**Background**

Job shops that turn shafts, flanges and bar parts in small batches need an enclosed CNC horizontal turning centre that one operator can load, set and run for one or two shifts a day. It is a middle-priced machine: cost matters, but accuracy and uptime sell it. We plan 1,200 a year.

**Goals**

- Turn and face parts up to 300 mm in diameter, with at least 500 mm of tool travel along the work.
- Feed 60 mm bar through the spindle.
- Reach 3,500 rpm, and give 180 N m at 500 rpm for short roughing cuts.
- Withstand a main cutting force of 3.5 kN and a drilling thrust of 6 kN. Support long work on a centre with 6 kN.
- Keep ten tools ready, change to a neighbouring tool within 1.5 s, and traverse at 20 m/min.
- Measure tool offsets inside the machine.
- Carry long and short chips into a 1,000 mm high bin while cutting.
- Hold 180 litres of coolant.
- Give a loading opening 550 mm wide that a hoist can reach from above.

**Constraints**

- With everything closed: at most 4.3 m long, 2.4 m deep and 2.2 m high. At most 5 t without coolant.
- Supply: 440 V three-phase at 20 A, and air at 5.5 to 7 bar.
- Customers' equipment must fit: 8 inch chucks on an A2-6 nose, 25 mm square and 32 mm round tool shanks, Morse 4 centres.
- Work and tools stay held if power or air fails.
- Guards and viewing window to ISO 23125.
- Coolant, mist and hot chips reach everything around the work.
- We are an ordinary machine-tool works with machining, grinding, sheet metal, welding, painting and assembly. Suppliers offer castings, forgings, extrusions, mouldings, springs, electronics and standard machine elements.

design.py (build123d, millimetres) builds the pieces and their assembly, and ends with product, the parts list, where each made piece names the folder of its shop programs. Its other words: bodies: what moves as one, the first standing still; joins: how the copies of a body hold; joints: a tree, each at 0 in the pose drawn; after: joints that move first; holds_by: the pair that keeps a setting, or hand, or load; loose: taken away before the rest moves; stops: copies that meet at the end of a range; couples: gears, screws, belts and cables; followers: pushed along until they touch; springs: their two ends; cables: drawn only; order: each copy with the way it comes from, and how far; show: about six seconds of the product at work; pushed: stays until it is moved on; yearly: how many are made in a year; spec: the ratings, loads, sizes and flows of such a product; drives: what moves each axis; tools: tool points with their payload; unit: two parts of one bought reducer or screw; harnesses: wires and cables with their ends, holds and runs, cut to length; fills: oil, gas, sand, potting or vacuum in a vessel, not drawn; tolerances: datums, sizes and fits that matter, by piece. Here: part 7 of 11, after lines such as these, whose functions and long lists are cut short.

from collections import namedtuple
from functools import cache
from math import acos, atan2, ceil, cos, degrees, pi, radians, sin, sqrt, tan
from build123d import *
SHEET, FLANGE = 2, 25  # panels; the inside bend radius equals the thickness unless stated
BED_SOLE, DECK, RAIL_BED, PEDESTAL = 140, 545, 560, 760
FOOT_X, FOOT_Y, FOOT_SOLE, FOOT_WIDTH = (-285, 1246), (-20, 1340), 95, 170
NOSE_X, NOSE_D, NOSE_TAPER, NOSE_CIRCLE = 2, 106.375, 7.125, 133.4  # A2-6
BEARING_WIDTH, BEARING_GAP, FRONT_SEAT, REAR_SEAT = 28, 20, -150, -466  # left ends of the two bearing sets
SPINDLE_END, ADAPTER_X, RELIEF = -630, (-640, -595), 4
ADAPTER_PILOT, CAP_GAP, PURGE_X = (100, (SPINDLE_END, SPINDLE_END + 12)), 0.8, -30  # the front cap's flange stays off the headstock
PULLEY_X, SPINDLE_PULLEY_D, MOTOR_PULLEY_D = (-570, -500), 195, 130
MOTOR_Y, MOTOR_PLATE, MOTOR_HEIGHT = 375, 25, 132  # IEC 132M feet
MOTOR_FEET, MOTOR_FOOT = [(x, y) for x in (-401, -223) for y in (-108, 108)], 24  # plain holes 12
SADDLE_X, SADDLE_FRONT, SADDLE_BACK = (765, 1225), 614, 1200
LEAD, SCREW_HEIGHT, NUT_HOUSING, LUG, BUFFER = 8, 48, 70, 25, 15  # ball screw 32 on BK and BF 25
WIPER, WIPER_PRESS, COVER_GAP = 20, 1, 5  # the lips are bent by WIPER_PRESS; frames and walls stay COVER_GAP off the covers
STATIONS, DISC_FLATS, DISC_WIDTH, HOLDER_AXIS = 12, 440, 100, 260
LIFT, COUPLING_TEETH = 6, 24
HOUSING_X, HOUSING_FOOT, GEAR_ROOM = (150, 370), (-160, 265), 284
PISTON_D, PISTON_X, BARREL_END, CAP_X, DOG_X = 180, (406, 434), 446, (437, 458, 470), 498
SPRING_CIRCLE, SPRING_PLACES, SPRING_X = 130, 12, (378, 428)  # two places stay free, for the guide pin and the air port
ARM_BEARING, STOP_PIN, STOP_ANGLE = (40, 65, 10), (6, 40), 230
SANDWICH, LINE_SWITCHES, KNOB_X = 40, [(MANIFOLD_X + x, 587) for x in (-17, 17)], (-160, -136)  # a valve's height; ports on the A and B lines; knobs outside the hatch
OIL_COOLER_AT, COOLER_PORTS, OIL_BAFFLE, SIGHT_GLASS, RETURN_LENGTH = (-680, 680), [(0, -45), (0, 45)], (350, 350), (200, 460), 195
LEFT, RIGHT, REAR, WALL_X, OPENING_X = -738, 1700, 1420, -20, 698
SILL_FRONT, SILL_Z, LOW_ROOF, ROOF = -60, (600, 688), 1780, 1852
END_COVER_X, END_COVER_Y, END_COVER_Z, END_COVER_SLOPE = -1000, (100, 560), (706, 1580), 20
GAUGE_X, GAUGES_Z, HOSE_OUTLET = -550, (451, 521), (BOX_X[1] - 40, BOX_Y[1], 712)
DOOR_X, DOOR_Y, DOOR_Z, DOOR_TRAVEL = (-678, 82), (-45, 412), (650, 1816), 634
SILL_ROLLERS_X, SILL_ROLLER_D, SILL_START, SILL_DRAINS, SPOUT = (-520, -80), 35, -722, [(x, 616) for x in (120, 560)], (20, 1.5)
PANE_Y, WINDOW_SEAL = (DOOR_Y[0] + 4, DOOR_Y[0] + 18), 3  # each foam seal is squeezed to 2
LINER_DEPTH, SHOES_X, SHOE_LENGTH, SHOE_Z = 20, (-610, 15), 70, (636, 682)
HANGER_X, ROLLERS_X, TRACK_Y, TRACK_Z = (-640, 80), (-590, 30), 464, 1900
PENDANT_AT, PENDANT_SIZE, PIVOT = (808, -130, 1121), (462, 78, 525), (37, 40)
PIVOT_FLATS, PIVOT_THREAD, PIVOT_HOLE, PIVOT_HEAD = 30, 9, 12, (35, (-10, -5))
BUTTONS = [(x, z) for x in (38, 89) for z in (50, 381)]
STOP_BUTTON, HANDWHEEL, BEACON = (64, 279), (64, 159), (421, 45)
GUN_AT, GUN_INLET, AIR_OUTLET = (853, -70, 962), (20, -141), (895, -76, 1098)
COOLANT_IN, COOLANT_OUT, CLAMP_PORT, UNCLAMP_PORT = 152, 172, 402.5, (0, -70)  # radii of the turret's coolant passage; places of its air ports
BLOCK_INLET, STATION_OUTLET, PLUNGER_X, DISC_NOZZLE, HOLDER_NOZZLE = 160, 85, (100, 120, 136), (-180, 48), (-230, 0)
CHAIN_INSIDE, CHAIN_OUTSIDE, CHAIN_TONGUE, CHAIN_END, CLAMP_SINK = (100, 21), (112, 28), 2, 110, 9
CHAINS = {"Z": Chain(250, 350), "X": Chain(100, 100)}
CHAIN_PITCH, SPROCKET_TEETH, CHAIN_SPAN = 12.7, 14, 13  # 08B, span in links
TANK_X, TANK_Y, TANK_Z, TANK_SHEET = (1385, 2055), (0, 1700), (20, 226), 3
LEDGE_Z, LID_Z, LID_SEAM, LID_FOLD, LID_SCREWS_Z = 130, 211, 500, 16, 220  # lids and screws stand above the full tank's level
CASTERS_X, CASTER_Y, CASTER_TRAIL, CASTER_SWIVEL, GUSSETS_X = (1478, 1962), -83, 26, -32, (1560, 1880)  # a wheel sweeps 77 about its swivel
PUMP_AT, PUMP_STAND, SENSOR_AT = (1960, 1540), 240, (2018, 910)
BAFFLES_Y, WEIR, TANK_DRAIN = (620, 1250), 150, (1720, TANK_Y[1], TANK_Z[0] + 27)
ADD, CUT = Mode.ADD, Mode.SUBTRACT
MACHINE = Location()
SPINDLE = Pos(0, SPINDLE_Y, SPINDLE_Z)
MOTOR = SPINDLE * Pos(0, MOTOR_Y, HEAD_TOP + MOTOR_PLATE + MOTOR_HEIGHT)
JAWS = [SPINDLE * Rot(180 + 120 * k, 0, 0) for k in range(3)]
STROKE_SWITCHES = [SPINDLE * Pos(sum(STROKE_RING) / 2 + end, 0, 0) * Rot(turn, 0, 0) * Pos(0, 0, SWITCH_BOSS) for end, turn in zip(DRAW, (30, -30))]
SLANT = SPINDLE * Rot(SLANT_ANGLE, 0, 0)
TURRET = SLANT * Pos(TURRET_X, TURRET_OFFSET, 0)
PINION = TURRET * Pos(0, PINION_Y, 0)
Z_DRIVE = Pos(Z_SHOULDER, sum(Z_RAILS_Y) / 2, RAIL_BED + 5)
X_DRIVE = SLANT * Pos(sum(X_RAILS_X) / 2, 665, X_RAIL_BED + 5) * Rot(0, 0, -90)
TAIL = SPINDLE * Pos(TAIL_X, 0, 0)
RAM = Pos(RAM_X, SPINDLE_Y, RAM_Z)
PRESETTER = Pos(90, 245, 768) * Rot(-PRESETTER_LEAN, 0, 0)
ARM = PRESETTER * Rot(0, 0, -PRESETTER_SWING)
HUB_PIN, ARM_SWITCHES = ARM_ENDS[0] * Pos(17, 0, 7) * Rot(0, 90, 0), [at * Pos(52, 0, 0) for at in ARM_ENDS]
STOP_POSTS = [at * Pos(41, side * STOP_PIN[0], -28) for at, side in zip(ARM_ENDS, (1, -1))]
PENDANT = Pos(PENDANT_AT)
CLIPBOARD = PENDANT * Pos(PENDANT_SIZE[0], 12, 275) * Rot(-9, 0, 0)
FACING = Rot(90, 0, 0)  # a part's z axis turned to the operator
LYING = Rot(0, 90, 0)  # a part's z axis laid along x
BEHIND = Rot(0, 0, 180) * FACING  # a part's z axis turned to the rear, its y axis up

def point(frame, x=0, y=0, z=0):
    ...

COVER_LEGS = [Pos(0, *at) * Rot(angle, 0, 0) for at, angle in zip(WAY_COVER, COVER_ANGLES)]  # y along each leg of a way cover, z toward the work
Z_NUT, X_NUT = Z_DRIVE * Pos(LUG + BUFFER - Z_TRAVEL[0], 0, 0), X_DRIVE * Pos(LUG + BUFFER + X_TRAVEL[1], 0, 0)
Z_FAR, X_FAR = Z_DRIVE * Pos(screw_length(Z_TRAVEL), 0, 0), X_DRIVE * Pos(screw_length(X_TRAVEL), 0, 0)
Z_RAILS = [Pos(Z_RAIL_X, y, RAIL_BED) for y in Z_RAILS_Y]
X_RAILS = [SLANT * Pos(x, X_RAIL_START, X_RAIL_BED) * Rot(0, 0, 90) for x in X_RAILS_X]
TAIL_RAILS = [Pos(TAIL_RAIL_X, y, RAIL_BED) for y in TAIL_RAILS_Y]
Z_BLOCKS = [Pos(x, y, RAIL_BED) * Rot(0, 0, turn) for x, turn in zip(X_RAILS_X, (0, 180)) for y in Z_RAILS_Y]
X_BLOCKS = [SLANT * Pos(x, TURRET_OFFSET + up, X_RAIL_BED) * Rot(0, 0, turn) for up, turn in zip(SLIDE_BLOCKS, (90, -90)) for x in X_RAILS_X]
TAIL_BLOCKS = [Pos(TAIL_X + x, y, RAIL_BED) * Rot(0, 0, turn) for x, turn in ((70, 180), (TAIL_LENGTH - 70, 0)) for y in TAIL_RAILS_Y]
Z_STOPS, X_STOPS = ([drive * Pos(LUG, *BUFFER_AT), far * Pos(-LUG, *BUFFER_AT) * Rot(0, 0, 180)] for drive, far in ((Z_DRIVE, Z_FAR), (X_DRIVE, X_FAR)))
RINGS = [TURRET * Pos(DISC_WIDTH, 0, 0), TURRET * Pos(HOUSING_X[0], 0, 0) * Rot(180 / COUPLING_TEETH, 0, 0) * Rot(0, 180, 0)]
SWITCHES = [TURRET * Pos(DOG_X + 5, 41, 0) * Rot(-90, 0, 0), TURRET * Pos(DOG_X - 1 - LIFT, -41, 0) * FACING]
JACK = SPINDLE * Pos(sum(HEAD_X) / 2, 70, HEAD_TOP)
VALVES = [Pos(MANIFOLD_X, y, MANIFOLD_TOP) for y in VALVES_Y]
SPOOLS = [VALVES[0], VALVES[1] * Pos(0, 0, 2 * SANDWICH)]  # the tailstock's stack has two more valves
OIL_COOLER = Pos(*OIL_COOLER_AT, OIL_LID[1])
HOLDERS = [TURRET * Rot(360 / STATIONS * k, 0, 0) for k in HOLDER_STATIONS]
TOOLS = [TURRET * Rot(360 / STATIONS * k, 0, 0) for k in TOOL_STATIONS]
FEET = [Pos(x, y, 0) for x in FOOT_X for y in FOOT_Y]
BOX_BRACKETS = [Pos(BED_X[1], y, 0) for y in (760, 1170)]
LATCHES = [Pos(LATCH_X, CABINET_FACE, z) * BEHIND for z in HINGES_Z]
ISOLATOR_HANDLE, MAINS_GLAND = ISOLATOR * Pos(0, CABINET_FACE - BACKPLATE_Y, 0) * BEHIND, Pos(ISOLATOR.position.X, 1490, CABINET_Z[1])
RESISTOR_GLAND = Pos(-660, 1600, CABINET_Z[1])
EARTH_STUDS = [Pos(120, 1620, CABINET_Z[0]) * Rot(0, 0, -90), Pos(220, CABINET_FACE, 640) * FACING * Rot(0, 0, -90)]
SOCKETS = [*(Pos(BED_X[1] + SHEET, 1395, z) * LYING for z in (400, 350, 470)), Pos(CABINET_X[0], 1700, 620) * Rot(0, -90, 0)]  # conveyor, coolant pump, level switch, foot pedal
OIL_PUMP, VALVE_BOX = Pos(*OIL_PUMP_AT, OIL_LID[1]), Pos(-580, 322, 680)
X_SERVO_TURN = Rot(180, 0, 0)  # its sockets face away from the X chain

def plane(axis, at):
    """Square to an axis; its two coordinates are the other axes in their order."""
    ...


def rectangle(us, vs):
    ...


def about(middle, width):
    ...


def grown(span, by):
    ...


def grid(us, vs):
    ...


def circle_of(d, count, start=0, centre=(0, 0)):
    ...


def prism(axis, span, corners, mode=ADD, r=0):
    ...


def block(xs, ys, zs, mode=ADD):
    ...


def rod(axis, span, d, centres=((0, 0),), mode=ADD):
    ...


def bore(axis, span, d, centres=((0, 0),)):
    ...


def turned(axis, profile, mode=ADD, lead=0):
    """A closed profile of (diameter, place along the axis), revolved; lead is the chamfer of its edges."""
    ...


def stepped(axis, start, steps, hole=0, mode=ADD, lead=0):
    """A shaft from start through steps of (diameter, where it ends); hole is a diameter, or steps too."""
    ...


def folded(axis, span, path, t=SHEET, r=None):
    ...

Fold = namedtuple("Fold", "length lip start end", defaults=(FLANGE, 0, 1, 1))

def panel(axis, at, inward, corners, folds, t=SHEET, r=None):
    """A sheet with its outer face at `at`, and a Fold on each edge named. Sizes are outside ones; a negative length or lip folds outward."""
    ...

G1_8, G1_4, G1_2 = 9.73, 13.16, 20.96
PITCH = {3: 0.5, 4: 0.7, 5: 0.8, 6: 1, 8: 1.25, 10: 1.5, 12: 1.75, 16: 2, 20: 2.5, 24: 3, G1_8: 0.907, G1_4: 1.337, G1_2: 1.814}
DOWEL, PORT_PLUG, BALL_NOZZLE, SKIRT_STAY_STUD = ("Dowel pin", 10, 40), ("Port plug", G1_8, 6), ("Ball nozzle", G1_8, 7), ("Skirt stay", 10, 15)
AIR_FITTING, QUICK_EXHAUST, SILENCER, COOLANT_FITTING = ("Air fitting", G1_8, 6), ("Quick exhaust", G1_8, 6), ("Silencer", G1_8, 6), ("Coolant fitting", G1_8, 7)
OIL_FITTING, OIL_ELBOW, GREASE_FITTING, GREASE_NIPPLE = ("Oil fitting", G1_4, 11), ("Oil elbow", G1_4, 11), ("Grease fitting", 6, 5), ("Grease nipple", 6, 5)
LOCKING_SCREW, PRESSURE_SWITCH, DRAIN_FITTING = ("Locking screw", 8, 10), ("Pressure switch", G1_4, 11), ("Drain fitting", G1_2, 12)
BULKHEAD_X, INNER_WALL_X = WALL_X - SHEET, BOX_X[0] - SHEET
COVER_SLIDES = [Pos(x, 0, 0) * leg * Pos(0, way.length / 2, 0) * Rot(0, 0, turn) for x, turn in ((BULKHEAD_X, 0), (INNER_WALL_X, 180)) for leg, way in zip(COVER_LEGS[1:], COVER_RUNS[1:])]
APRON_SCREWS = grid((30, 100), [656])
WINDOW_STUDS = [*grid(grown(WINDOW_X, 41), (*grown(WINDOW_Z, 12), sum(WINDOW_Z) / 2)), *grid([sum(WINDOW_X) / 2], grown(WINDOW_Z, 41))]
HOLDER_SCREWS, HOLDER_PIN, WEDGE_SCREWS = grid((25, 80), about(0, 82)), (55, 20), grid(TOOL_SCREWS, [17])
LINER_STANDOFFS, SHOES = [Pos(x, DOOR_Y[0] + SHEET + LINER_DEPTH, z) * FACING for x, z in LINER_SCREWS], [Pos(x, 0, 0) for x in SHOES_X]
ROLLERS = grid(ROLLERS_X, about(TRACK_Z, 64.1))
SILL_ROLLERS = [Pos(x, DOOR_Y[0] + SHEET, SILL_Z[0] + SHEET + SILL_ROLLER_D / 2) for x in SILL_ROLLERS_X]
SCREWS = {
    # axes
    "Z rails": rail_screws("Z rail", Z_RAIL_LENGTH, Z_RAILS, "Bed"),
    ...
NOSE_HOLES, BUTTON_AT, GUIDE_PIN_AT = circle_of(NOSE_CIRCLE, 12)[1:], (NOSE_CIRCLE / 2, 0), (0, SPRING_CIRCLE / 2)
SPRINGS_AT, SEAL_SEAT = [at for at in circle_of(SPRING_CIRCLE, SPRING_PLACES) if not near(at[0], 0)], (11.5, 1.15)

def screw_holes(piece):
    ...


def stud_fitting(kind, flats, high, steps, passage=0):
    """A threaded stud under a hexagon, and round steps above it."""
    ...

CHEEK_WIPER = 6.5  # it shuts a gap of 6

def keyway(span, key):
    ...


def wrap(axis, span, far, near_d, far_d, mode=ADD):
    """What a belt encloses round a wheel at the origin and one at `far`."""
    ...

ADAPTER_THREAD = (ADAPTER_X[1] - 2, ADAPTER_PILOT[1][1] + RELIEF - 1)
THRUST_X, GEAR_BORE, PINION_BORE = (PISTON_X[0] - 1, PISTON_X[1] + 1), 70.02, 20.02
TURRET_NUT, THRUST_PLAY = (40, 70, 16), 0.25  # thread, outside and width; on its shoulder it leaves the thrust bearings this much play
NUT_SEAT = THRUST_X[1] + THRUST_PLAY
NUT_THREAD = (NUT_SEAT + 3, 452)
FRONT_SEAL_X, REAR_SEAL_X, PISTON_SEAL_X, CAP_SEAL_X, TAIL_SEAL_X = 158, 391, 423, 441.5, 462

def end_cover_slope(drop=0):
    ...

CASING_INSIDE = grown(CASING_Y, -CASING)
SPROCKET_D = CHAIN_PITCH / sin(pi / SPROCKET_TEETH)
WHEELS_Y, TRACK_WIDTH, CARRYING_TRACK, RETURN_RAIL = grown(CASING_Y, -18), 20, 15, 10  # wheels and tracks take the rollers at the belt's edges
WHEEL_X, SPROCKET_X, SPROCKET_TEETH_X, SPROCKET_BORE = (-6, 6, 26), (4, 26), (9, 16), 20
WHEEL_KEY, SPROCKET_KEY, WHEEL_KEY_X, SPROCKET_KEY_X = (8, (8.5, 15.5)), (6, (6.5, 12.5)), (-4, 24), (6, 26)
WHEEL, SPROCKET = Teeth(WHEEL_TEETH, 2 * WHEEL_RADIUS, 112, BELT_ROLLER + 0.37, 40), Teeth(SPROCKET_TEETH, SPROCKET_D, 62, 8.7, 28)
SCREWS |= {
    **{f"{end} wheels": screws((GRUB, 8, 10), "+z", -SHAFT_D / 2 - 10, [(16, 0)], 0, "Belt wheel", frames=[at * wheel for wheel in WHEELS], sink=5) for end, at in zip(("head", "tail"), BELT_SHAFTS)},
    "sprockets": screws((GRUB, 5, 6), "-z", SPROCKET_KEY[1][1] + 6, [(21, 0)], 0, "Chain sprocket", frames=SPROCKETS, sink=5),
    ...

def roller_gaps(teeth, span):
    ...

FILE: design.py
def make_chain_sprocket():
    (near_side, far_side), tip = SPROCKET_TEETH_X, SPROCKET.tip
    rim = [(tip - 10, near_side), (tip, near_side + 1), (tip, far_side - 1), (tip - 10, far_side)]
    with BuildPart() as part:
        turned("x", [(SPROCKET_BORE, SPROCKET_X[0]), (40, SPROCKET_X[0]), (40, near_side), *[(*p, 0) for p in rim], (40, far_side), (40, SPROCKET_X[1]), (SPROCKET_BORE, SPROCKET_X[1])], lead=0.5)
        roller_gaps(SPROCKET, SPROCKET_TEETH_X)
        keyway(SPROCKET_X, SPROCKET_KEY)
        screw_holes("Chain sprocket")
    return part.part


def make_drive_chain():
    far = (CHAIN_SPAN * CHAIN_PITCH, 0)
    half = SPROCKET_TEETH // 2 + 1
    rollers = circle_of(SPROCKET_D, SPROCKET_TEETH, 90)[:half] + circle_of(SPROCKET_D, SPROCKET_TEETH, -90, far)[:half]
    with BuildPart() as part:
        for span in ((7, 8.6), (16.4, 18)):
            wrap("y", span, far, SPROCKET_D + 11, SPROCKET_D + 11)
            wrap("y", span, far, SPROCKET_D - 11, SPROCKET_D - 11, CUT)
        rod("y", (8, 17), 8.51, rollers + grid([CHAIN_PITCH * k for k in range(1, CHAIN_SPAN)], about(0, SPROCKET_D)))
    return part.part


# ---------------------------------------------------------------- coolant tank
def make_tank_trough():
    (front, back), (floor, rim) = TANK_Y, TANK_Z
    with BuildPart() as part:
        folded("x", TANK_X, [(front + 22, rim), (front, rim), (front, floor), (back, floor), (back, rim), (back - 22, rim)], TANK_SHEET)
        bore("y", (back - TANK_SHEET, back), 22, [TANK_DRAIN[::2]])
    return part.part


def make_tank_end():
    (front, back), (floor, rim) = TANK_Y, TANK_Z
    nose = [(10, rim + 2), (138, LEDGE_Z + 4), (138, LEDGE_Z - 20), (20, floor - 4)]
    with BuildPart() as part:
        prism("x", (0, TANK_SHEET), [(front - y, z) for y, z in nose] + [(back + y, z) for y, z in nose[::-1]], r=8)
        bore("x", (0, TANK_SHEET), 8, grid(grown(TANK_Y, 43), [66]))
        screw_holes("Tank end")
    return part.part


def make_tank_ledge():
    with BuildPart() as part:
        folded("x", TANK_X, [(0, LEDGE_Z), (-135, LEDGE_Z), (-135, LEDGE_Z - 20)], TANK_SHEET)
        bore("z", (LEDGE_Z - TANK_SHEET, LEDGE_Z), 12, [(sum(TANK_X) / 2, -66)])
        screw_holes("Tank ledge")
    return part.part


def make_tank_gusset():
    with BuildPart() as part:
        prism("x", about(0, TANK_SHEET), [(-6, 0), (0, 6), (0, 85), (-10, 85), (-120, 6), (-120, 0)])
    return part.part


def make_tank_baffle():
    """Fines settle before it; the coolant passes through its slots, and its open corners let the tank drain."""
    (left, right), floor = TANK_X, TANK_Z[0] + TANK_SHEET
    with BuildPart() as part:
        prism("y", (0, TANK_SHEET), [(left + 15, floor), (right - 15, floor), (right, floor + 15), (right, WEIR), (left, WEIR), (left, floor + 15)])
        with Locations((sum(TANK_X) / 2, 0, WEIR - 45)), GridLocations(20, 1, 30, 1):
            Box(4, 3 * TANK_SHEET, 60, mode=CUT)
    return part.part


def make_drain_socket():
    with BuildPart() as part:
        stepped("y", 0, [(36, 16)], G1_2)
    return part.part


def make_filter_basket():
    """Hangs in the lid round the pump's foot; its windows are of mesh."""
    with BuildPart() as part:
        turned("z", [(0, -177), (128, -177), (128, 0), (140, 0), (140, 1), (126, 1), (126, -176), (0, -176)])
        with Locations((0, 0, -110)), PolarLocations(63.5, 36):
            Box(4, 5, 115, mode=CUT)
    return part.part


def make_hose_coupling():
    """G1/2 male; it parts when the tank is rolled out."""
    with BuildPart() as part:
        stud_fitting(SCREWS["pump coupling"].kind, 27, 10, [(22, 14), (30, 38), (18, 50)], 7.2)
    return part.part


def make_tank_rib():
    with BuildPart() as part:
        block((0, 6), grown(TANK_Y, -40), about(0, 12))
    return part.part


def make_tank_handle():
    with BuildPart() as part:
        prism("x", (0, TANK_SHEET), [(-150, 0), (0, 0), (-90, 100, 12), (-150, 100, 12)])
        prism("x", (0, TANK_SHEET), rectangle((-135, -100), (15, 85)), CUT, 15)
    return part.part


def make_tank_screen():
    """Coolant from the conveyor drains through its slots."""
    with BuildPart() as part:
        panel("z", LID_Z, 1, rectangle(TANK_X, (TANK_Y[0] + 25, LID_SEAM)), {k: Fold(LID_FOLD) for k in (1, 3)})
        with Locations((TANK_X[0] + 150, 305, LID_Z)), GridLocations(16, 100, 14, 3):
            Box(4, 85, 3 * SHEET, mode=CUT)
        screw_holes("Tank screen")
    return part.part


def make_tank_lid():
    with BuildPart() as part:
        panel("z", LID_Z, 1, rectangle(TANK_X, (LID_SEAM + 1, TANK_Y[1] - 25)), {k: Fold(LID_FOLD) for k in (0, 1, 3)})
        bore("z", (LID_Z, LID_Z + SHEET), 130, [PUMP_AT])
        bore("z", (LID_Z, LID_Z + SHEET), 34, [SENSOR_AT])
        screw_holes("Tank lid")
    return part.part


def make_pump_stand():
    sole = LID_Z + SHEET
    with BuildPart() as part:
        folded("x", (1640, TANK_X[1] - 10), [(1640, sole), (1640, PUMP_STAND), (1380, PUMP_STAND), (1380, sole)], TANK_SHEET)
        bore("z", (PUMP_STAND - TANK_SHEET, PUMP_STAND), 142, [PUMP_AT])
        prism("z", (PUMP_STAND - TANK_SHEET, PUMP_STAND), rectangle((1700, 1850), (1430, 1590)), CUT, 20)
        screw_holes("Pump stand")
    return part.part


def make_coolant_pump():
    with BuildPart() as part:
        turned("z", [(0, -195), (120, -195), (120, -150), (60, -135), (60, 0), (184, 0), (184, 10), (128, 10), (128, 60), (138, 64), (138, 330, 15), (0, 330)])
        prism("z", (170, 270), rectangle(about(0, 80), (-105, -55)), r=6)
        rod("y", (40, 100), 32, [(0, 36)])
        rod("z", (156, 170), 18, [(0, -86)])  # gland
        screw_holes("Coolant pump")
    return part.part


def make_level_sensor():
    with BuildPart() as part:
        block(about(0, 50), about(0, 150), (0, 3))
        block(about(0, 50), about(0, 105), (3, 46))
        stepped("z", -160, [(30, -125), (10, 0)])
        screw_holes("Level sensor")
    return part.part


def make_caster_fork():
    top = LEDGE_Z - TANK_SHEET
    with BuildPart(mode=Mode.PRIVATE) as fork:
        rod("z", (top - 20, top - 4), 66)
        for side in (-1, 1):
            prism("y", (19 * side, 22 * side), [(-24, top - 18), (16, 38, 6), (38, 42, 6), (24, top - 18)])
        rod("y", about(0, 50), 12, [(CASTER_TRAIL, 50)])
    with BuildPart() as part:
        prism("z", (top - 4, top), rectangle(about(0, 96), about(0, 86)), r=8)
        add(fork.part, rotation=(0, 0, CASTER_SWIVEL))
        screw_holes("Caster fork")
    return part.part


def make_caster_wheel():
    with BuildPart() as part:
        rod("y", about(0, 36), 100, [(CASTER_TRAIL, 50)])
        fillet(part.edges().filter_by(GeomType.CIRCLE), 9)
        bore("y", about(0, 36), 12.1, [(CASTER_TRAIL, 50)])
    return part.part


# ---------------------------------------------------------------- pieces, their bodies and their places
Piece = namedtuple("Piece", "entry copies heart")
LIGHT, DARK, BLACK, CAST_GREY = "#d6d7d8 paint", "#55585a paint", "#2b2c2e paint", "#77797b paint"
IRON, PANEL_STEEL, MILD, C45, ALLOY, CASE_STEEL = "cast iron GJL-300", "steel DC01", "mild steel S235", "steel C45", "alloy steel 42CrMo4", "case-hardening steel 16MnCr5"
STAINLESS, ALUMINIUM, BRONZE = "stainless steel 304", "aluminium 6061-T6", "bronze CuSn12"


def on(body, *places):
    return [(body, place) for place in places or [MACHINE]]


def thread(male, d, pitch, axis, span, centre=(0, 0)):
    start, end = (plane(axis, at).from_local_coords(centre) for at in span)
    return {"male": male, "d": d, "pitch": pitch, "from": start, "to": end}


def made(material, finish, copies, heart=(0, 0, 0), **more):
    """heart: a point amid the piece's screws, where its copies share an origin."""
    return Piece({"material": material, "finish": finish, **more}, copies, Vector(heart))


def bought(name, finish, grams, copies, heart=(0, 0, 0), **more):
    return Piece({"bought": name, "finish": finish, "material": "steel", "grams": grams, **more}, copies, Vector(heart))


def standard(name, copies):
    return Piece({"bought": name}, copies, Vector())


def fitting(name, finish, grams, kind, **more):
    """Its copies come from the list of screws."""
    _, d, length = kind
    return bought(name, finish, grams, [], threads=[thread(True, d, PITCH[d], "z", (0, -length))], **more)


def on_turret_axis(body, *xs):
    return on(body, *[TURRET * Pos(x, 0, 0) * LYING for x in xs])


def on_rail(rail, *xs):
    return on("frame", *[rail * Pos(x, 0, 0) for x in xs])


FRAME, ON_SPINDLE, AT_SPINDLE = on("frame"), on("spindle", SPINDLE), on("frame", SPINDLE)
ON_SLIDE, ON_TURRET, ON_PENDANT = on("cross slide", TURRET), on("turret", TURRET), on("pendant", PENDANT)
DRIVES, ROTORS = on("frame", Z_DRIVE) + on("saddle", X_DRIVE), on("z screw", Z_DRIVE) + on("x screw", X_DRIVE)
FRONT_BEARINGS = [SPINDLE * Pos(FRONT_SEAT + BEARING_WIDTH * k + BEARING_GAP * (k > 0), 0, 0) * LYING for k in (2, 1, 0)]
REAR_BEARINGS = [SPINDLE * Pos(REAR_SEAT + BEARING_WIDTH * k, 0, 0) * LYING for k in (1, 0)]
TRACK_POSTS = [Pos(HANGER_X[0] - BUFFER, 0, TRACK_Z), Pos(HANGER_X[1] + DOOR_TRAVEL + BUFFER, 0, TRACK_Z) * Rot(0, 180, 0)]
PIVOTS = [PENDANT * Pos(*PIVOT, 0), PENDANT * Pos(*PIVOT, PENDANT_SIZE[2]) * Rot(180, 0, 0)]
DEVICES = [PENDANT * Pos(x, 0, z) * FACING for x, z in (*BUTTONS, STOP_BUTTON, HANDWHEEL)]
GAUGES = [Pos(GAUGE_X, 32, z) * FACING for z in GAUGES_Z]
TRACKS = on("frame", Pos(0, CASING_INSIDE[0], 0), Pos(0, CASING_INSIDE[1] - TRACK_WIDTH, 0))
BEACON_SEAT = PENDANT * Pos(*BEACON, PENDANT_SIZE[2])
WIPERS, WIPER_SEATS = ("Lower wiper", "Slope wiper", "Upper wiper"), [Pos(x, 0, 0) for x in (WALL_X + 3, INNER_WALL_X - 3 - WIPER)]
DEVICE_THREAD, BALL_SCREW_THREAD = [thread(True, 22, 1, "z", (0, -14))], [thread(True, 25, 1.5, "x", (-45, -65))]
CHUCK, CHUCK_CYLINDER = "three-jaw wedge power chuck 210, bore 66", "rotating hydraulic cylinder, bore 66, 35 kN at 40 bar, with check valves and union"
SPINDLE_MOTOR, INDEX_MOTOR = "induction spindle motor IEC 132M, 14.9 kW, 135 N m, 6000 rpm", "servo motor 1 kW with planetary gearbox 10:1"
Z_SERVO, X_SERVO = "servo motor 130, 11 N m, 3000 rpm, absolute encoder", "servo motor 130, 11 N m, 3000 rpm, absolute encoder, 24 V brake"
Z_SCREW, X_SCREW, FIXED_SUPPORT = "ground ball screw 32 x 8, Z axis", "ground ball screw 32 x 8, X axis", "heavy ball screw support unit on BK 25 holes, bearings 25TAC62B, 40 kN axial, with locknut"
FRONT_BEARING, REAR_BEARING = "angular contact bearing 7024 P4, 120 x 180 x 28", "angular contact bearing 7022 P4, 110 x 170 x 28"
RAM_CYLINDER, PRESETTER_MOTOR = "hydraulic cylinder 50/22 x 572, cushioned, with stainless barrel and magnet piston", "self-locking gear motor 24 V 20 W, 12 N m, hollow shaft with two leads fed through"
CONVEYOR_MOTOR, CASTER, HINGE, PULSE_WHEEL = "worm gear motor 230 V 180 W, 6 rpm, 120 N m, with built-in slip clutch set to 60 N m", "swivel castor 100 with plate", "cabinet hinge with 120 degree stop", "handwheel encoder 80, 5 V, 100 detents"
LATCH, CROSSED_ROLLERS = "quarter-turn cabinet latch, square key 6", "crossed roller bearing 40 x 65 x 10, preloaded and sealed"
PUMP_UNIT = "pressure-compensated vane pump 16 l/min at 40 bar with relief valve, on motor 230 V 1.5 kW"
CHAIN_SET = f"enclosed energy chains {CHAIN_INSIDE[1]} x {CHAIN_INSIDE[0]}, radius {CHAINS['Z'].radius} and {CHAINS['X'].radius}, with dividers and end brackets"

PIECES = {
    # bed and axes
    "Bed": made(IRON, DARK, FRAME, threads=[thread(False, 24, 3, "z", (BED_SOLE, FOOT_SOLE), at) for at in grid(FOOT_X, FOOT_Y)]),
    "Levelling pad": made("cast iron", "zinc steel", on("frame", *FEET)),
    "Levelling screw": made(C45, "blackened steel", on("frame", *FEET), threads=[thread(True, 24, 3, "z", (180, 62))]),
    "Skirt stay": made("free-cutting steel 11SMnPb30", "zinc steel", [], threads=[thread(True, 10, 1.5, "z", (-15, -3))]),
    "Levelling nut": standard("ISO4032 M24", on("frame", *[at * Pos(0, 0, FOOT_SOLE - 21.5) for at in FEET])),
    "Z rail": bought("linear guide rail 35 x 1080", "steel", 6800, on("frame", *Z_RAILS)),
    "X rail": bought("linear guide rail 35 x 600", "steel", 3800, on("saddle", *X_RAILS)),
    "Tailstock rail": bought("linear guide rail 35 x 1000", "steel", 6300, on("frame", *TAIL_RAILS)),
    "Rail strip": bought("spring steel cover strip for rail 35 x 1000", "stainless steel", 75, on("frame", *TAIL_RAILS), flexible=True),

    "Guide block": bought("linear guide flange block 35", "steel", 1550, on("saddle", *Z_BLOCKS) + on("cross slide", *X_BLOCKS) + on("tailstock", *TAIL_BLOCKS)),
    "Z ball screw": bought(Z_SCREW, "steel", 4900, ROTORS[:1], threads=BALL_SCREW_THREAD),
    "Z ball nut": bought(Z_SCREW, "steel", 900, on("saddle", Z_NUT)),
    "X ball screw": bought(X_SCREW, "steel", 2700, ROTORS[1:], threads=BALL_SCREW_THREAD),
    "X ball nut": bought(X_SCREW, "steel", 900, on("cross slide", X_NUT)),
    "Nut housing": made(C45, "blackened steel", on("saddle", Z_NUT) + on("cross slide", X_NUT)),
    "Fixed support": bought(FIXED_SUPPORT, "blackened steel", 2400, DRIVES),
    "Support race": bought(FIXED_SUPPORT, "steel", 300, ROTORS, threads=[thread(False, 25, 1.5, "x", (-45, -62))]),
    "Far support": bought("bearing support unit BF 25", "blackened steel", 1500, on("frame", Z_FAR) + on("saddle", X_FAR)),
    "Shaft coupling": bought("clamping disc coupling 55, bores 20 and 22", "aluminium", 450, ROTORS),
    "Servo mount": made(IRON, CAST_GREY, DRIVES),
    "Z servo case": bought(Z_SERVO, "black paint", 9000, DRIVES[:1]),
    "Z servo shaft": bought(Z_SERVO, "steel", 2500, ROTORS[:1]),
    "X servo case": bought(X_SERVO, "black paint", 10800, on("saddle", X_DRIVE * X_SERVO_TURN)),
    "X servo shaft": bought(X_SERVO, "steel", 2300, ROTORS[1:]),
    "Stop block": made(MILD, "blackened steel", on("frame", *Z_STOPS) + on("saddle", *X_STOPS)),
    "Buffer": bought("rubber buffer 20 x 15, M6 stud", "black rubber", 12, [(body, at * LYING) for body, at in on("frame", *Z_STOPS) + on("saddle", *X_STOPS) + on("frame", *[at * Pos(0, 442, 0) for at in TRACK_POSTS])], material="rubber", threads=[thread(True, 6, 1, "z", (0, -12))]),
    "Saddle": made(IRON, CAST_GREY, on("saddle")),
    "Cross slide": made(IRON, CAST_GREY, ON_SLIDE),
    "Diamond pin": bought("diamond locating pin 10 x 40, hardened, with press-fit shank", "steel", 21, []),
    "Dowel pin": standard("ISO2338 10x40", on("cross slide", TURRET * Pos(PISTON_X[0] - LIFT - 20, *GUIDE_PIN_AT) * LYING) + on("turret", *[at * Pos(HOLDER_PIN[0], 24 - DISC_FLATS / 2, HOLDER_PIN[1]) * FACING for at in HOLDERS])),
    "Left way cover": made(STAINLESS, "stainless steel", on("saddle")),
    "Right way cover": made(STAINLESS, "stainless steel", on("saddle")),
    "Saddle cheek": made(STAINLESS, "stainless steel", on("saddle", Pos(SADDLE_X[0] - SHEET, 0, 0), Pos(SADDLE_X[1], 0, 0))),
    "Saddle panel": made(PANEL_STEEL, LIGHT, on("saddle")),
    "Slide wiper": made("rubber PU", "#4a4a46 plastic", on("saddle")),
    "Cheek wiper": made("rubber PU", "#4a4a46 plastic", on("saddle", SLANT * Pos(SADDLE_X[0], 0, 0), SLANT * Pos(SADDLE_X[1] - CHEEK_WIPER, 0, 0))),
    "Saddle nose cover": made(STAINLESS, "stainless steel", on("saddle")),
    "Slide apron": made(STAINLESS, "stainless steel", ON_SLIDE),
    "Slide hood": made(STAINLESS, "stainless steel", ON_SLIDE),
    "Wiper frame": made(MILD, DARK, on("frame", Pos(WALL_X, 0, 0), Pos(INNER_WALL_X - 3, 0, 0))),
    "Lower wiper": made("rubber PU", "#4a4a46 plastic", on("frame", *[at * COVER_LEGS[0] for at in WIPER_SEATS])),
    "Slope wiper": made("rubber PU", "#4a4a46 plastic", on("frame", *[at * COVER_LEGS[1] for at in WIPER_SEATS])),
    "Upper wiper": made("rubber PU", "#4a4a46 plastic", on("frame", *[at * COVER_LEGS[2] for at in WIPER_SEATS])),
    "Cover guide": made(PANEL_STEEL, LIGHT, FRAME),
    "Cover stay": made(MILD, LIGHT, FRAME),
    "Cover slide": made("acetal (POM)", "black plastic", on("frame", *COVER_SLIDES)),
    # headstock
    "Headstock": made(IRON, CAST_GREY, AT_SPINDLE),
    "Spindle": made(ALLOY, "steel", ON_SPINDLE, threads=[thread(True, d, 2, "x", span) for d, span in ((120, (FRONT_SEAT - 24, FRONT_SEAT - 2)), (110, (ADAPTER_X[1], PULLEY_X[0] - 2)), (105, (ADAPTER_PILOT[1][1], ADAPTER_X[1] - RELIEF)))]),
    "Inner spacer": made(C45, "steel", on("spindle", SPINDLE * Pos(FRONT_SEAT + BEARING_WIDTH, 0, 0))),
    "Outer spacer": made(C45, "steel", on("frame", SPINDLE * Pos(FRONT_SEAT + BEARING_WIDTH, 0, 0))),
    "Drive button": made(C45, "steel", on("spindle", SPINDLE * Pos(NOSE_X, NOSE_CIRCLE / 2, 0))),
    "Front bearing inner": bought(FRONT_BEARING, "steel", 850, on("spindle", *FRONT_BEARINGS)),
    "Front bearing outer": bought(FRONT_BEARING, "steel", 1300, on("frame", *FRONT_BEARINGS)),
    "Rear bearing inner": bought(REAR_BEARING, "steel", 780, on("spindle", *REAR_BEARINGS)),
    "Rear bearing outer": bought(REAR_BEARING, "steel", 1200, on("frame", *REAR_BEARINGS)),
    "Spindle front cap": made(C45, "blackened steel", AT_SPINDLE),
    "Spindle rear cap": made(C45, "blackened steel", AT_SPINDLE),
    "Front locknut": bought("precision locknut M120 x 2 with three locking pins and their set screws", "steel", 1080, on("spindle", SPINDLE * Pos(FRONT_SEAT, 0, 0)), threads=[thread(False, 120, 2, "x", (0, -20))]),
    "Rear locknut": bought("precision locknut M110 x 2 with three locking pins and their set screws", "steel", 970, on("spindle", SPINDLE * Pos(PULLEY_X[0], 0, 0)), threads=[thread(False, 110, 2, "x", (0, -19))]),
    "Locking screw": fitting("brass-tipped set screw M8 x 10", "blackened steel", 3, LOCKING_SCREW),
    "Spindle spacer": made(C45, "steel", ON_SPINDLE),
    "Encoder ring": bought("magnetic encoder ring 120 x 144", "blackened steel", 260, ON_SPINDLE),
    "Encoder head": bought("magnetic encoder head 5 V", "black plastic", 40, AT_SPINDLE),
    "Spindle pulley": made(C45, "blackened steel", ON_SPINDLE),
    "Spindle key": bought("parallel key 16 x 10 x 50", "steel", 58, ON_SPINDLE),
    "Motor pulley": made(C45, "blackened steel", on("spindle rotor", MOTOR)),
    "Motor key": bought("parallel key 10 x 8 x 50", "steel", 30, on("spindle rotor", MOTOR)),
    "Spindle belt": bought("ribbed belt 12 PL 1511", "black rubber", 520, AT_SPINDLE, material="rubber"),
    "Motor plate": made(MILD, CAST_GREY, AT_SPINDLE),
    "Jack block": made(MILD, "blackened steel", on("frame", JACK)),
    "Jack nut": standard("ISO4032 M12", on("frame", JACK * Pos(0, 0, 14) * FACING)),
    "Spindle motor case": bought(SPINDLE_MOTOR, "black paint", 62000, on("frame", MOTOR)),
    "Spindle motor shaft": bought(SPINDLE_MOTOR, "steel", 22000, on("spindle rotor", MOTOR)),
    "Motor nut": standard("ISO7040 M10", on("frame", *[MOTOR * Pos(*at, MOTOR_FOOT - MOTOR_HEIGHT) for at in MOTOR_FEET])),
    "Cylinder adapter": made(C45, "blackened steel", ON_SPINDLE, threads=[thread(False, 105, 2, "x", ADAPTER_THREAD)]),
    "Chuck cylinder body": bought(CHUCK_CYLINDER, "aluminium", 9500, ON_SPINDLE),
    "Chuck cylinder piston": bought(CHUCK_CYLINDER, "steel", 4500, on("drawtube", SPINDLE), threads=[thread(False, 75, 2, "x", (-640, -670))]),
    "Rotary union": bought(CHUCK_CYLINDER, "aluminium", 2500, AT_SPINDLE, threads=[{"male": False, "d": 12, "pitch": 1, "from": point(SPINDLE.inverse() * at), "to": point(SPINDLE.inverse() * at, z=-11)} for at in STROKE_SWITCHES]),
    "Union stay": made(PANEL_STEEL, "zinc steel", AT_SPINDLE),
    "Drawtube": made(C45, "blackened steel", on("drawtube", SPINDLE), threads=[thread(True, 75, 2, "x", (-670, -640)), thread(True, 75, 2, "x", (40, 18))]),
    "Chuck plate": made(C45, "blackened steel", ON_SPINDLE),
    "Chuck body": bought(CHUCK, "steel", 16500, ON_SPINDLE),
    "Chuck wedge": bought(CHUCK, "steel", 2500, on("drawtube", SPINDLE), threads=[thread(False, 75, 2, "x", (18, 40))]),
    "Master jaw": bought(CHUCK, "steel", 600, [(f"jaw {k + 1}", at) for k, at in enumerate(JAWS)], heart=(100, 70, 0)),
    "Jaw nut": bought("T-nut 14 for power chuck 8 in, two M12", "blackened steel", 90, [(f"jaw {k + 1}", at) for k, at in enumerate(JAWS)], heart=(110, 70, 0)),
    "Top jaw": made(C45, "steel", [(f"jaw {k + 1}", at) for k, at in enumerate(JAWS)], heart=(125, 70, 0)),
    # turret
    "Turret housing": made(IRON, CAST_GREY, ON_SLIDE),
    "Turret disc": made(ALLOY, "steel", ON_TURRET),
    "Disc cap": made(ALUMINIUM, "aluminium", ON_TURRET),
    "Turret shaft": made(ALLOY, "steel", ON_TURRET, threads=[thread(True, TURRET_NUT[0], 1.5, "x", NUT_THREAD[::-1])]),
    "Coupling ring": made(CASE_STEEL, "steel", list(zip(("turret", "cross slide"), RINGS))),
    "Coupling seal": bought("press-in wiper seal 240 x 255 x 9/12, NBR", "black rubber", 110, on("cross slide", TURRET), material="rubber NBR"),
    "Coolant block": made(ALUMINIUM, "aluminium", ON_SLIDE),
    "Coolant plunger": made(BRONZE, "bronze", on("cross slide", TURRET * Pos(0, -COOLANT_OUT, 0))),
    "Plunger spring": made("stainless steel 304", "stainless steel", on("cross slide", TURRET * Pos(PLUNGER_X[1], -COOLANT_OUT, 0) * LYING)),
    "Coolant ring": standard("ORING 13x1.5", on("turret", *[at * Pos(STATION_OUTLET, -(DISC_FLATS + SEAL_SEAT[1]) / 2, 0) * FACING for at in HOLDERS]) + on("cross slide", TURRET * Pos(115.5, -COOLANT_OUT, 0) * LYING)),
    "Coolant seal": standard("ORING 8x1.5", on("cross slide", TURRET * Pos(BLOCK_INLET, -162 - SEAL_SEAT[1] / 2, 0) * FACING, TURRET * Pos(HOUSING_X[1] + SEAL_SEAT[1] / 2, -COOLANT_IN, 0) * LYING)),
    "Coolant fitting": fitting("hose end G1/8 for hose 13 to 14", "brass", 25, COOLANT_FITTING, material="brass"),
    "Ball nozzle": fitting("coolant ball nozzle G1/8, which turns shut", "brass", 8, BALL_NOZZLE, material="brass"),
    "Port plug": fitting("socket plug G1/8 with thread seal", "zinc steel", 3, PORT_PLUG),
    "Front bush": made(BRONZE, "bronze", ON_SLIDE),
    "Front bush seal": standard("ORING 79x2.5", on_turret_axis("cross slide", FRONT_SEAL_X)),
    "Rear bush": made(BRONZE, "bronze", ON_SLIDE),
    "Rear bush seal": standard("ORING 59x2.5", on_turret_axis("cross slide", REAR_SEAL_X)),
    "Turret gear": made(C45, "steel", ON_TURRET),
    "Turret key": bought("parallel key 20 x 12 x 40", "steel", 67, ON_TURRET),
    "Turret pinion": made(CASE_STEEL, "steel", on("pinion", PINION)),
    "Pinion key": bought("parallel key 6 x 6 x 32", "steel", 9, on("pinion", PINION)),
    "Turret cylinder": made("ductile iron GJS-600", CAST_GREY, ON_SLIDE),
    "Turret piston": made("ductile iron GJS-600", "steel", on("turret piston", TURRET)),
    "Piston seal": standard("ORING 171x5", on_turret_axis("turret piston", PISTON_SEAL_X)),
    "Piston bore seal": standard("ORING 49x2.5", on_turret_axis("turret piston", sum(PISTON_X) / 2)),
    "Thrust bearing": bought("needle thrust bearing AXK 5070 with two washers, 50 x 70 x 5", "steel", 60, on("turret piston", *[TURRET * Pos(x, 0, 0) for x in (THRUST_X[0], THRUST_X[1] - 5)])),
    "Clamp spring": made("spring steel", "blackened steel", on("cross slide", *[TURRET * Pos(SPRING_X[0], *at) * LYING for at in SPRINGS_AT])),
    "Turret locknut": bought("precision locknut M40 x 1.5 with three locking pins and their set screws", "steel", 290, on("turret", TURRET * Pos(NUT_SEAT, 0, 0) * Rot(0, 180, 0)), threads=[thread(False, TURRET_NUT[0], 1.5, "x", (0, -TURRET_NUT[2]))]),
    "Turret cylinder cap": made(ALUMINIUM, "aluminium", ON_SLIDE),
    "Cap seal": standard("ORING 175x2.5", on_turret_axis("cross slide", CAP_SEAL_X)),
    "Tail seal": standard("ORING 19x2.5", on_turret_axis("cross slide", TAIL_SEAL_X)),
    "Switch dog": made(MILD, "zinc steel", ON_TURRET),
    "Switch bracket": made(PANEL_STEEL, "zinc steel", ON_SLIDE),
    "Clamp switch": bought("inductive proximity switch M12 x 1, 24 V", "stainless steel", 30, on("cross slide", *SWITCHES) + on("frame", *STROKE_SWITCHES), threads=[thread(True, 12, 1, "z", (0, -15))]),
    "Switch nut": standard("ISO4035 M12x1", on("cross slide", *[at * Pos(0, 0, -SHEET - 6) for at in SWITCHES])),
    "Quick exhaust": fitting("quick exhaust valve G1/8 with silencer, for tube 8", "aluminium", 45, QUICK_EXHAUST),
    "Index motor case": bought(INDEX_MOTOR, "black paint", 5200, on("cross slide", PINION)),
    "Index motor shaft": bought(INDEX_MOTOR, "steel", 800, on("pinion", PINION)),
    "Turret cover": made(PANEL_STEEL, CAST_GREY, ON_SLIDE),
    "Turret cover end": made(PANEL_STEEL, CAST_GREY, ON_SLIDE),
    "Boring holder": made(C45, "steel", on("turret", *HOLDERS), heart=(50, -HOLDER_AXIS, 0)),
    "Drill chuck": bought("collet chuck ER32, shank 32, with drill 16", "steel", 1450, on("turret", *[at * Pos(0, -HOLDER_AXIS, 0) for at in HOLDERS[0:3:2]])),
    "Boring bar": bought("boring bar 10 in sleeve 32", "steel", 600, on("turret", *[at * Pos(0, -HOLDER_AXIS, 0) for at in (HOLDERS[1], *HOLDERS[3:])])),
    "Turning tool": bought("turning tool 25 x 25 with CNMG 12 insert", "blackened steel", 650, on("turret", *TOOLS)),
    "Tool clamp": made(C45, "steel", on("turret", *TOOLS), heart=(10, -170, 13)),
    "Tool gib": made(C45, "steel", on("turret", *TOOLS)),
    # tailstock and presetter
    "Tailstock base": made(IRON, CAST_GREY, on("tailstock", TAIL)),
    "Tailstock body": made(IRON, CAST_GREY, on("tailstock", TAIL)),
    "Quill": made(ALLOY, "steel", on("tailstock", TAIL)),
    "Tailstock cylinder": bought(RAM_CYLINDER, "black paint", 8500, on("frame", RAM)),
    "Tailstock rod": bought(RAM_CYLINDER, "chrome", 2400, on("tailstock", RAM)),
    "Position sensor": bought("magnetic position sensor 24 V, range 580, IP67", "aluminium", 420, on("frame", RAM)),
    "Cylinder cover": made(STAINLESS, "stainless steel", on("frame", RAM)),
    "Cylinder end shield": made(STAINLESS, "stainless steel", on("frame", RAM)),
    "Rail guard": made(STAINLESS, "stainless steel", on("frame", *TAIL_RAILS)),
    "Presetter plate": made(ALUMINIUM, DARK, FRAME),
    "Presetter housing": made(ALUMINIUM, DARK, on("frame", PRESETTER)),
    "Presetter motor case": bought(PRESETTER_MOTOR, "black paint", 900, on("frame", PRESETTER)),
    "Presetter motor shaft": bought(PRESETTER_MOTOR, "steel", 250, on("presetter", ARM)),
    "Presetter hub": made(ALUMINIUM, CAST_GREY, on("presetter", ARM)),
    "Arm bearing inner": bought(CROSSED_ROLLERS, "steel", 60, on("presetter", ARM * Pos(0, 0, -ARM_BEARING[2]))),
    "Arm bearing outer": bought(CROSSED_ROLLERS, "steel", 100, on("frame", PRESETTER * Pos(0, 0, -ARM_BEARING[2]))),
    "Stop pin": bought("hardened dowel pin 6 m6 x 40", "steel", 9, on("presetter", ARM * HUB_PIN) + on("frame", *[PRESETTER * at for at in STOP_POSTS])),
    "Arm switch": bought("inductive proximity switch, smooth barrel 6.5, 24 V", "stainless steel", 3, on("frame", *[PRESETTER * at for at in ARM_SWITCHES])),
    "Presetter arm": made(ALUMINIUM, CAST_GREY, on("presetter", ARM)),
    "Touch probe": bought("tool touch probe 24 V, spigot 22", DARK, 380, on("presetter", ARM)),
    "Probe dock": made(ALUMINIUM, CAST_GREY, FRAME),
    # power pack
    "Oil tank": made(MILD, DARK, FRAME),
    "Oil tank back": made(MILD, DARK, FRAME),
    "Oil tank front": made(MILD, DARK, FRAME),
    "Clean out gasket": made("rubber NBR", "black rubber", FRAME),
    "Clean out cover": made(MILD, DARK, FRAME),
    "Lid gasket": made("rubber NBR", "black rubber", FRAME),
    "Oil tank lid": made(MILD, DARK, FRAME),
    "Oil pump": bought(PUMP_UNIT, "black paint", 21000, on("frame", OIL_PUMP)),
    "Suction strainer": fitting("suction strainer G1/2, 125 um", "zinc steel", 200, SCREWS["strainer"].kind),
    "Filler breather": fitting("filler cap with air filter G1/2", "black plastic", 40, SCREWS["filler"].kind, material="PA6"),
    "Sight glass": fitting("oil sight glass G1/2", "brass", 35, SCREWS["sight glass"].kind, material="brass"),
    "Drain plug": fitting("magnetic drain plug G1/2 with sealing ring", "zinc steel", 35, SCREWS["drain plug"].kind),
    "Manifold": made(ALUMINIUM, "aluminium", FRAME),
    "Return pipe": bought("steel tube 12 x 1.5 with stud ends G1/4", "zinc steel", 120, [], threads=[thread(True, G1_4, PITCH[G1_4], "z", span) for span in ((0, -11), (RETURN_LENGTH, RETURN_LENGTH + 11))]),
    "Return filter": bought("in-tank return filter G1/4, 25 um, with bypass", "zinc steel", 220, on("frame", SCREWS["manifold return"].places[0] * Pos(0, 0, RETURN_LENGTH)), threads=[thread(False, G1_4, PITCH[G1_4], "z", (0, 13))]),
    "Oil baffle": made(MILD, "steel", FRAME),
    "Oil cooler": bought("air-blast oil cooler 20 W/K with fan 230 V 20 W", "aluminium", 1900, on("frame", OIL_COOLER)),
    "Holding valve": bought("double pilot-operated check sandwich valve NG6", "blackened steel", 1100, on("frame", VALVES[1] * Pos(0, 0, SANDWICH))),
    "Throttle valve": bought("rapid and creep flow control sandwich valve NG6, 24 V 20 W", "blackened steel", 1500, on("frame", SPOOLS[1])),
    "Valve bolt": bought("valve stack bolt M5 x 150, class 12.9", "blackened steel", 24, [], threads=[thread(True, 5, PITCH[5], "z", (-128, -150))]),
    "Drain fitting": fitting("hose end G1/2 for hose 16, with sealing ring", "zinc steel", 70, DRAIN_FITTING),
    "Pressure switch": fitting("pressure switch G1/4, 3 to 50 bar, 24 V", "zinc steel", 90, PRESSURE_SWITCH),
    "Reducing valve": bought("pressure reducing sandwich valve NG6 with check valve", "blackened steel", 1300, on("frame", *VALVES)),
    "Directional valve": bought("solenoid directional valve NG6, 24 V 30 W", "black paint", 1950, on("frame", *SPOOLS), heart=(0, 0, 60)),
    "Oil fitting": fitting("straight hose end G1/4 with sealing ring", "zinc steel", 50, OIL_FITTING),
    "Oil elbow": fitting("banjo hose end G1/4 with sealing rings", "zinc steel", 95, OIL_ELBOW),
    "Gauge union": bought("gauge hose end G1/4 female", "zinc steel", 20, on("frame", *[at * Pos(0, 0, -SHEET - 5) for at in GAUGES]), threads=[thread(False, G1_4, PITCH[G1_4], "z", (0, -5))]),
    # enclosure
    "Skirt": made(PANEL_STEEL, DARK, FRAME),
    "Gauge bracket": made(PANEL_STEEL, BLACK, FRAME),
    "Pressure gauge": bought("pressure gauge 63, 60 bar, G1/4 back", "white paint", 200, on("frame", *GAUGES), threads=[thread(True, 13.16, 1.337, "z", (0, -12))]),
    "Sill": made(PANEL_STEEL, BLACK, FRAME),
    "Sill end": made(PANEL_STEEL, BLACK, FRAME),
    "Sill plug": made("rubber PU", "black rubber", FRAME),
    "Sill spout": made(MILD, BLACK, on("frame", *[Pos(x, 0, z) for x, z in SILL_DRAINS])),
    "Left front panel": made(PANEL_STEEL, LIGHT, FRAME),
    "Right front panel": made(PANEL_STEEL, LIGHT, FRAME),
    "Side hatch": made(PANEL_STEEL, LIGHT, FRAME),
    "Conveyor shroud": made(PANEL_STEEL, BLACK, FRAME),
    "Chip apron": made(PANEL_STEEL, CAST_GREY, FRAME),
    "Apron end": made(PANEL_STEEL, CAST_GREY, FRAME),
    "Apron gasket": made("foam", "black rubber", FRAME),
    "Sill seal": made("rubber NBR", "black rubber", FRAME),
    "Chip pan": made(PANEL_STEEL, DARK, FRAME),
    "Bed gutter": made(PANEL_STEEL, DARK, FRAME),
    "Bulkhead": made(PANEL_STEEL, LIGHT, FRAME),
    "Wall ring": made(MILD, CAST_GREY, AT_SPINDLE),
    "Inner wall": made(PANEL_STEEL, LIGHT, FRAME),
    "Left side panel": made(PANEL_STEEL, LIGHT, FRAME),
    "Oil hatch": made(PANEL_STEEL, LIGHT, FRAME),
    "End cover": made(PANEL_STEEL, DARK, FRAME),
    "End cover floor": made(PANEL_STEEL, DARK, on("frame", Pos(END_COVER_X, 0, end_cover_slope()[0][1]) * Rot(0, END_COVER_SLOPE, 0))),
    "Bar guide": made(MILD, DARK, AT_SPINDLE),
    "Left rear panel": made(PANEL_STEEL, LIGHT, FRAME),
    "Right rear panel": made(PANEL_STEEL, LIGHT, FRAME),
    "Low roof": made(PANEL_STEEL, LIGHT, FRAME),
    "Rear roof": made(PANEL_STEEL, LIGHT, FRAME),
    "Right roof": made(PANEL_STEEL, LIGHT, FRAME),
    "Cable duct": made(PANEL_STEEL, LIGHT, FRAME),
    "Rear box": made(PANEL_STEEL, LIGHT, FRAME),
    "Box floor": made(PANEL_STEEL, LIGHT, FRAME),
    "Box cap": made(PANEL_STEEL, LIGHT, FRAME),
    "Box bracket": made(MILD, DARK, on("frame", *BOX_BRACKETS)),
    "Rear pan": made(PANEL_STEEL, DARK, FRAME),
    "Hose elbow": bought("hose elbow G1/2 for 19 hose", "blackened steel", 220, on("frame", Pos(HOSE_OUTLET)), threads=[thread(True, 20.96, 1.814, "y", (0, -12))]),
    "Small back nut": bought("back nut G1/4", "brass", 6, on("frame", *[at * Pos(0, 0, -SHEET - 5) for at in (*GAUGES, Pos(AIR_OUTLET) * LYING)]), material="brass", threads=[thread(False, 13.16, 1.337, "z", (0, 5))]),
    "Large back nut": bought("back nut G1/2", "brass", 15, on("frame", Pos(HOSE_OUTLET) * FACING * Pos(0, 0, SHEET), *[at * Pos(0, 0, -SHEET - 6) for at in (RESISTOR_GLAND, MAINS_GLAND)]), material="brass", threads=[thread(False, 20.96, 1.814, "z", (0, 6))]),
    "Work lamp": bought("LED machine lamp 24 V 20 W, IP67", "white plastic", 900, on("frame", Pos(1150, 200, ROOF - SHEET))),
    # door
    "Header beam": made(PANEL_STEEL, LIGHT, FRAME),
    "Header cover": made(PANEL_STEEL, LIGHT, FRAME),
    "Track post": made(MILD, "zinc steel", on("frame", *TRACK_POSTS)),
    "Door track": made(C45, "blackened steel", FRAME),
    "Door hanger": made(MILD, DARK, on("door")),
    "Door roller": bought("flanged track roller 24 on M10 stud", "steel", 90, on("door", *[Pos(x, TRACK_Y, z) for x, z in ROLLERS]), threads=[thread(True, 10, 1.5, "y", (-20, -28))]),
    "Door": made(PANEL_STEEL, DARK, on("door")),
    "Door liner": made(PANEL_STEEL, BLACK, on("door")),
    "Liner standoff": standard(f"STANDOFF M4x{LINER_DEPTH}", on("door", *LINER_STANDOFFS)),
    "Door shoe": made("acetal (POM)", "black plastic", on("door", *SHOES)),
    "Roller block": made(MILD, DARK, on("door", *SILL_ROLLERS)),

    "Sill roller": bought("sealed stainless track roller 35 on M8 stud", "stainless steel", 70, on("door", *SILL_ROLLERS), threads=[thread(True, 8, PITCH[8], "y", (0, 11))]),
    "Door wiper": made("rubber PU", "black rubber", on("door", Pos(DOOR_X[0] + SHEET, 0, 0), Pos(DOOR_X[1] - SHEET - 3, 0, 0))),
    "Window seal": made("foam", "black rubber", on("door", Pos(0, DOOR_Y[0] + SHEET, 0), Pos(0, DOOR_Y[0] + LINER_DEPTH - WINDOW_SEAL, 0))),
    "Window pane": bought("machine safety glass 290 x 401 x 14: toughened glass 4 laminated to polycarbonate 10, edges sealed against coolant", "clear", 2560, on("door"), material="glass"),
    "Window stud": bought("projection weld standoff 10 x 18 with base 20, inside thread M5", "steel", 11, on("door", *[Pos(x, DOOR_Y[0] + SHEET, z) for x, z in WINDOW_STUDS]), material=MILD),
    "Door handle": made(STAINLESS, "chrome", on("door")),
    # pendant
    "Pendant post": made(PANEL_STEEL, LIGHT, FRAME),
    "Post side": made(PANEL_STEEL, LIGHT, FRAME),
    "Pendant shelf": made(PANEL_STEEL, LIGHT, FRAME),
    "Pendant pivot": made("free-cutting steel 11SMnPb30", "zinc steel", on("pendant", *PIVOTS), threads=[thread(True, 18, 1, "z", (1.6, PIVOT_THREAD))]),
    "Friction washer": standard("NYLON M20", on("pendant", *[at * Pos(0, 0, -3) for at in PIVOTS])),
    "Pivot nut": bought("lock nut M18 x 1", "zinc steel", 8, on("pendant", *[at * Pos(0, 0, SHEET) for at in PIVOTS]), threads=[thread(False, 18, 1, "z", (0, 4))]),
    "Small nut": standard("ISO4032 M6", on("pendant", SCREWS["pendant stop"].places[0] * Pos(0, 0, -SHEET) * Rot(180, 0, 0)) + on("frame", Pos(GUN_AT[0], SHEET, GUN_AT[2]) * BEHIND)
                          + [(body, at * Pos(0, 0, SHEET + 1)) for body, at in zip(("frame", "cabinet door"), EARTH_STUDS)] + on("frame", Pos(BULKHEAD_X, *APRON_SCREWS[0]) * Rot(0, -90, 0))),
    "Pendant case": made(PANEL_STEEL, LIGHT, ON_PENDANT),
    "Pendant face": made(STAINLESS, "stainless steel", ON_PENDANT),
    "Display": bought("LCD module 15 inch with serial graphics controller, 24 V 15 W", "black plastic", 1400, ON_PENDANT),
    "Keypad": bought("membrane keypad 5 V", "#b4b5b6 plastic", 600, ON_PENDANT),
    "Start button": bought("push button 22, 24 V, make contact", "#3c4a40 plastic", 35, on("pendant", *DEVICES[:2]), threads=DEVICE_THREAD),
    "Halt button": bought("push button 22, 24 V, break contact", "#d0342c plastic", 35, on("pendant", *DEVICES[2:4]), threads=DEVICE_THREAD),
    "Emergency stop": bought("emergency stop button 22, 24 V, two break contacts", "#d0342c plastic", 70, on("pendant", DEVICES[4] * Pos(0, 0, 1)), threads=DEVICE_THREAD),
    "Stop collar": bought("emergency stop backing disc 62", "#d6c22a plastic", 4, on("pendant", DEVICES[4]), material="PC"),
    "Handwheel body": bought(PULSE_WHEEL, "aluminium", 180, on("pendant", DEVICES[5]), threads=DEVICE_THREAD),
    "Handwheel dial": bought(PULSE_WHEEL, "aluminium", 110, on("handwheel", DEVICES[5])),
    "Beacon": bought("LED beacon 50, 24 V 2 W", "white plastic", 120, on("pendant", BEACON_SEAT), threads=DEVICE_THREAD),
    "Ring nut": bought("ring nut M22 x 1", "black plastic", 4, on("pendant", *[at * Pos(0, 0, -9) for at in DEVICES], BEACON_SEAT * Pos(0, 0, -8))
                       + on("cabinet door", *LATCHES) + on("frame", *[at * Pos(0, 0, -8) for at in SOCKETS]), threads=[thread(False, 22, 1, "z", (0, 6))]),
    "Switch strip": bought("key switch and USB strip 24 V", "#55585a plastic", 220, ON_PENDANT),
    "Clipboard": made(PANEL_STEEL, LIGHT, on("pendant", CLIPBOARD)),
    "Paper clip": bought("board clip 100", "chrome", 35, on("pendant", CLIPBOARD)),
    "Air elbow": bought("hose elbow G1/4 for 8 hose", "brass", 60, on("frame", Pos(AIR_OUTLET)), material="brass", threads=[thread(True, 13.16, 1.337, "x", (0, -10))]),
    "Gun peg": made(STAINLESS, "stainless steel", on("frame", Pos(GUN_AT)), threads=[thread(True, 6, 1, "y", (SHEET - GUN_AT[1], 8 - GUN_AT[1]))]),
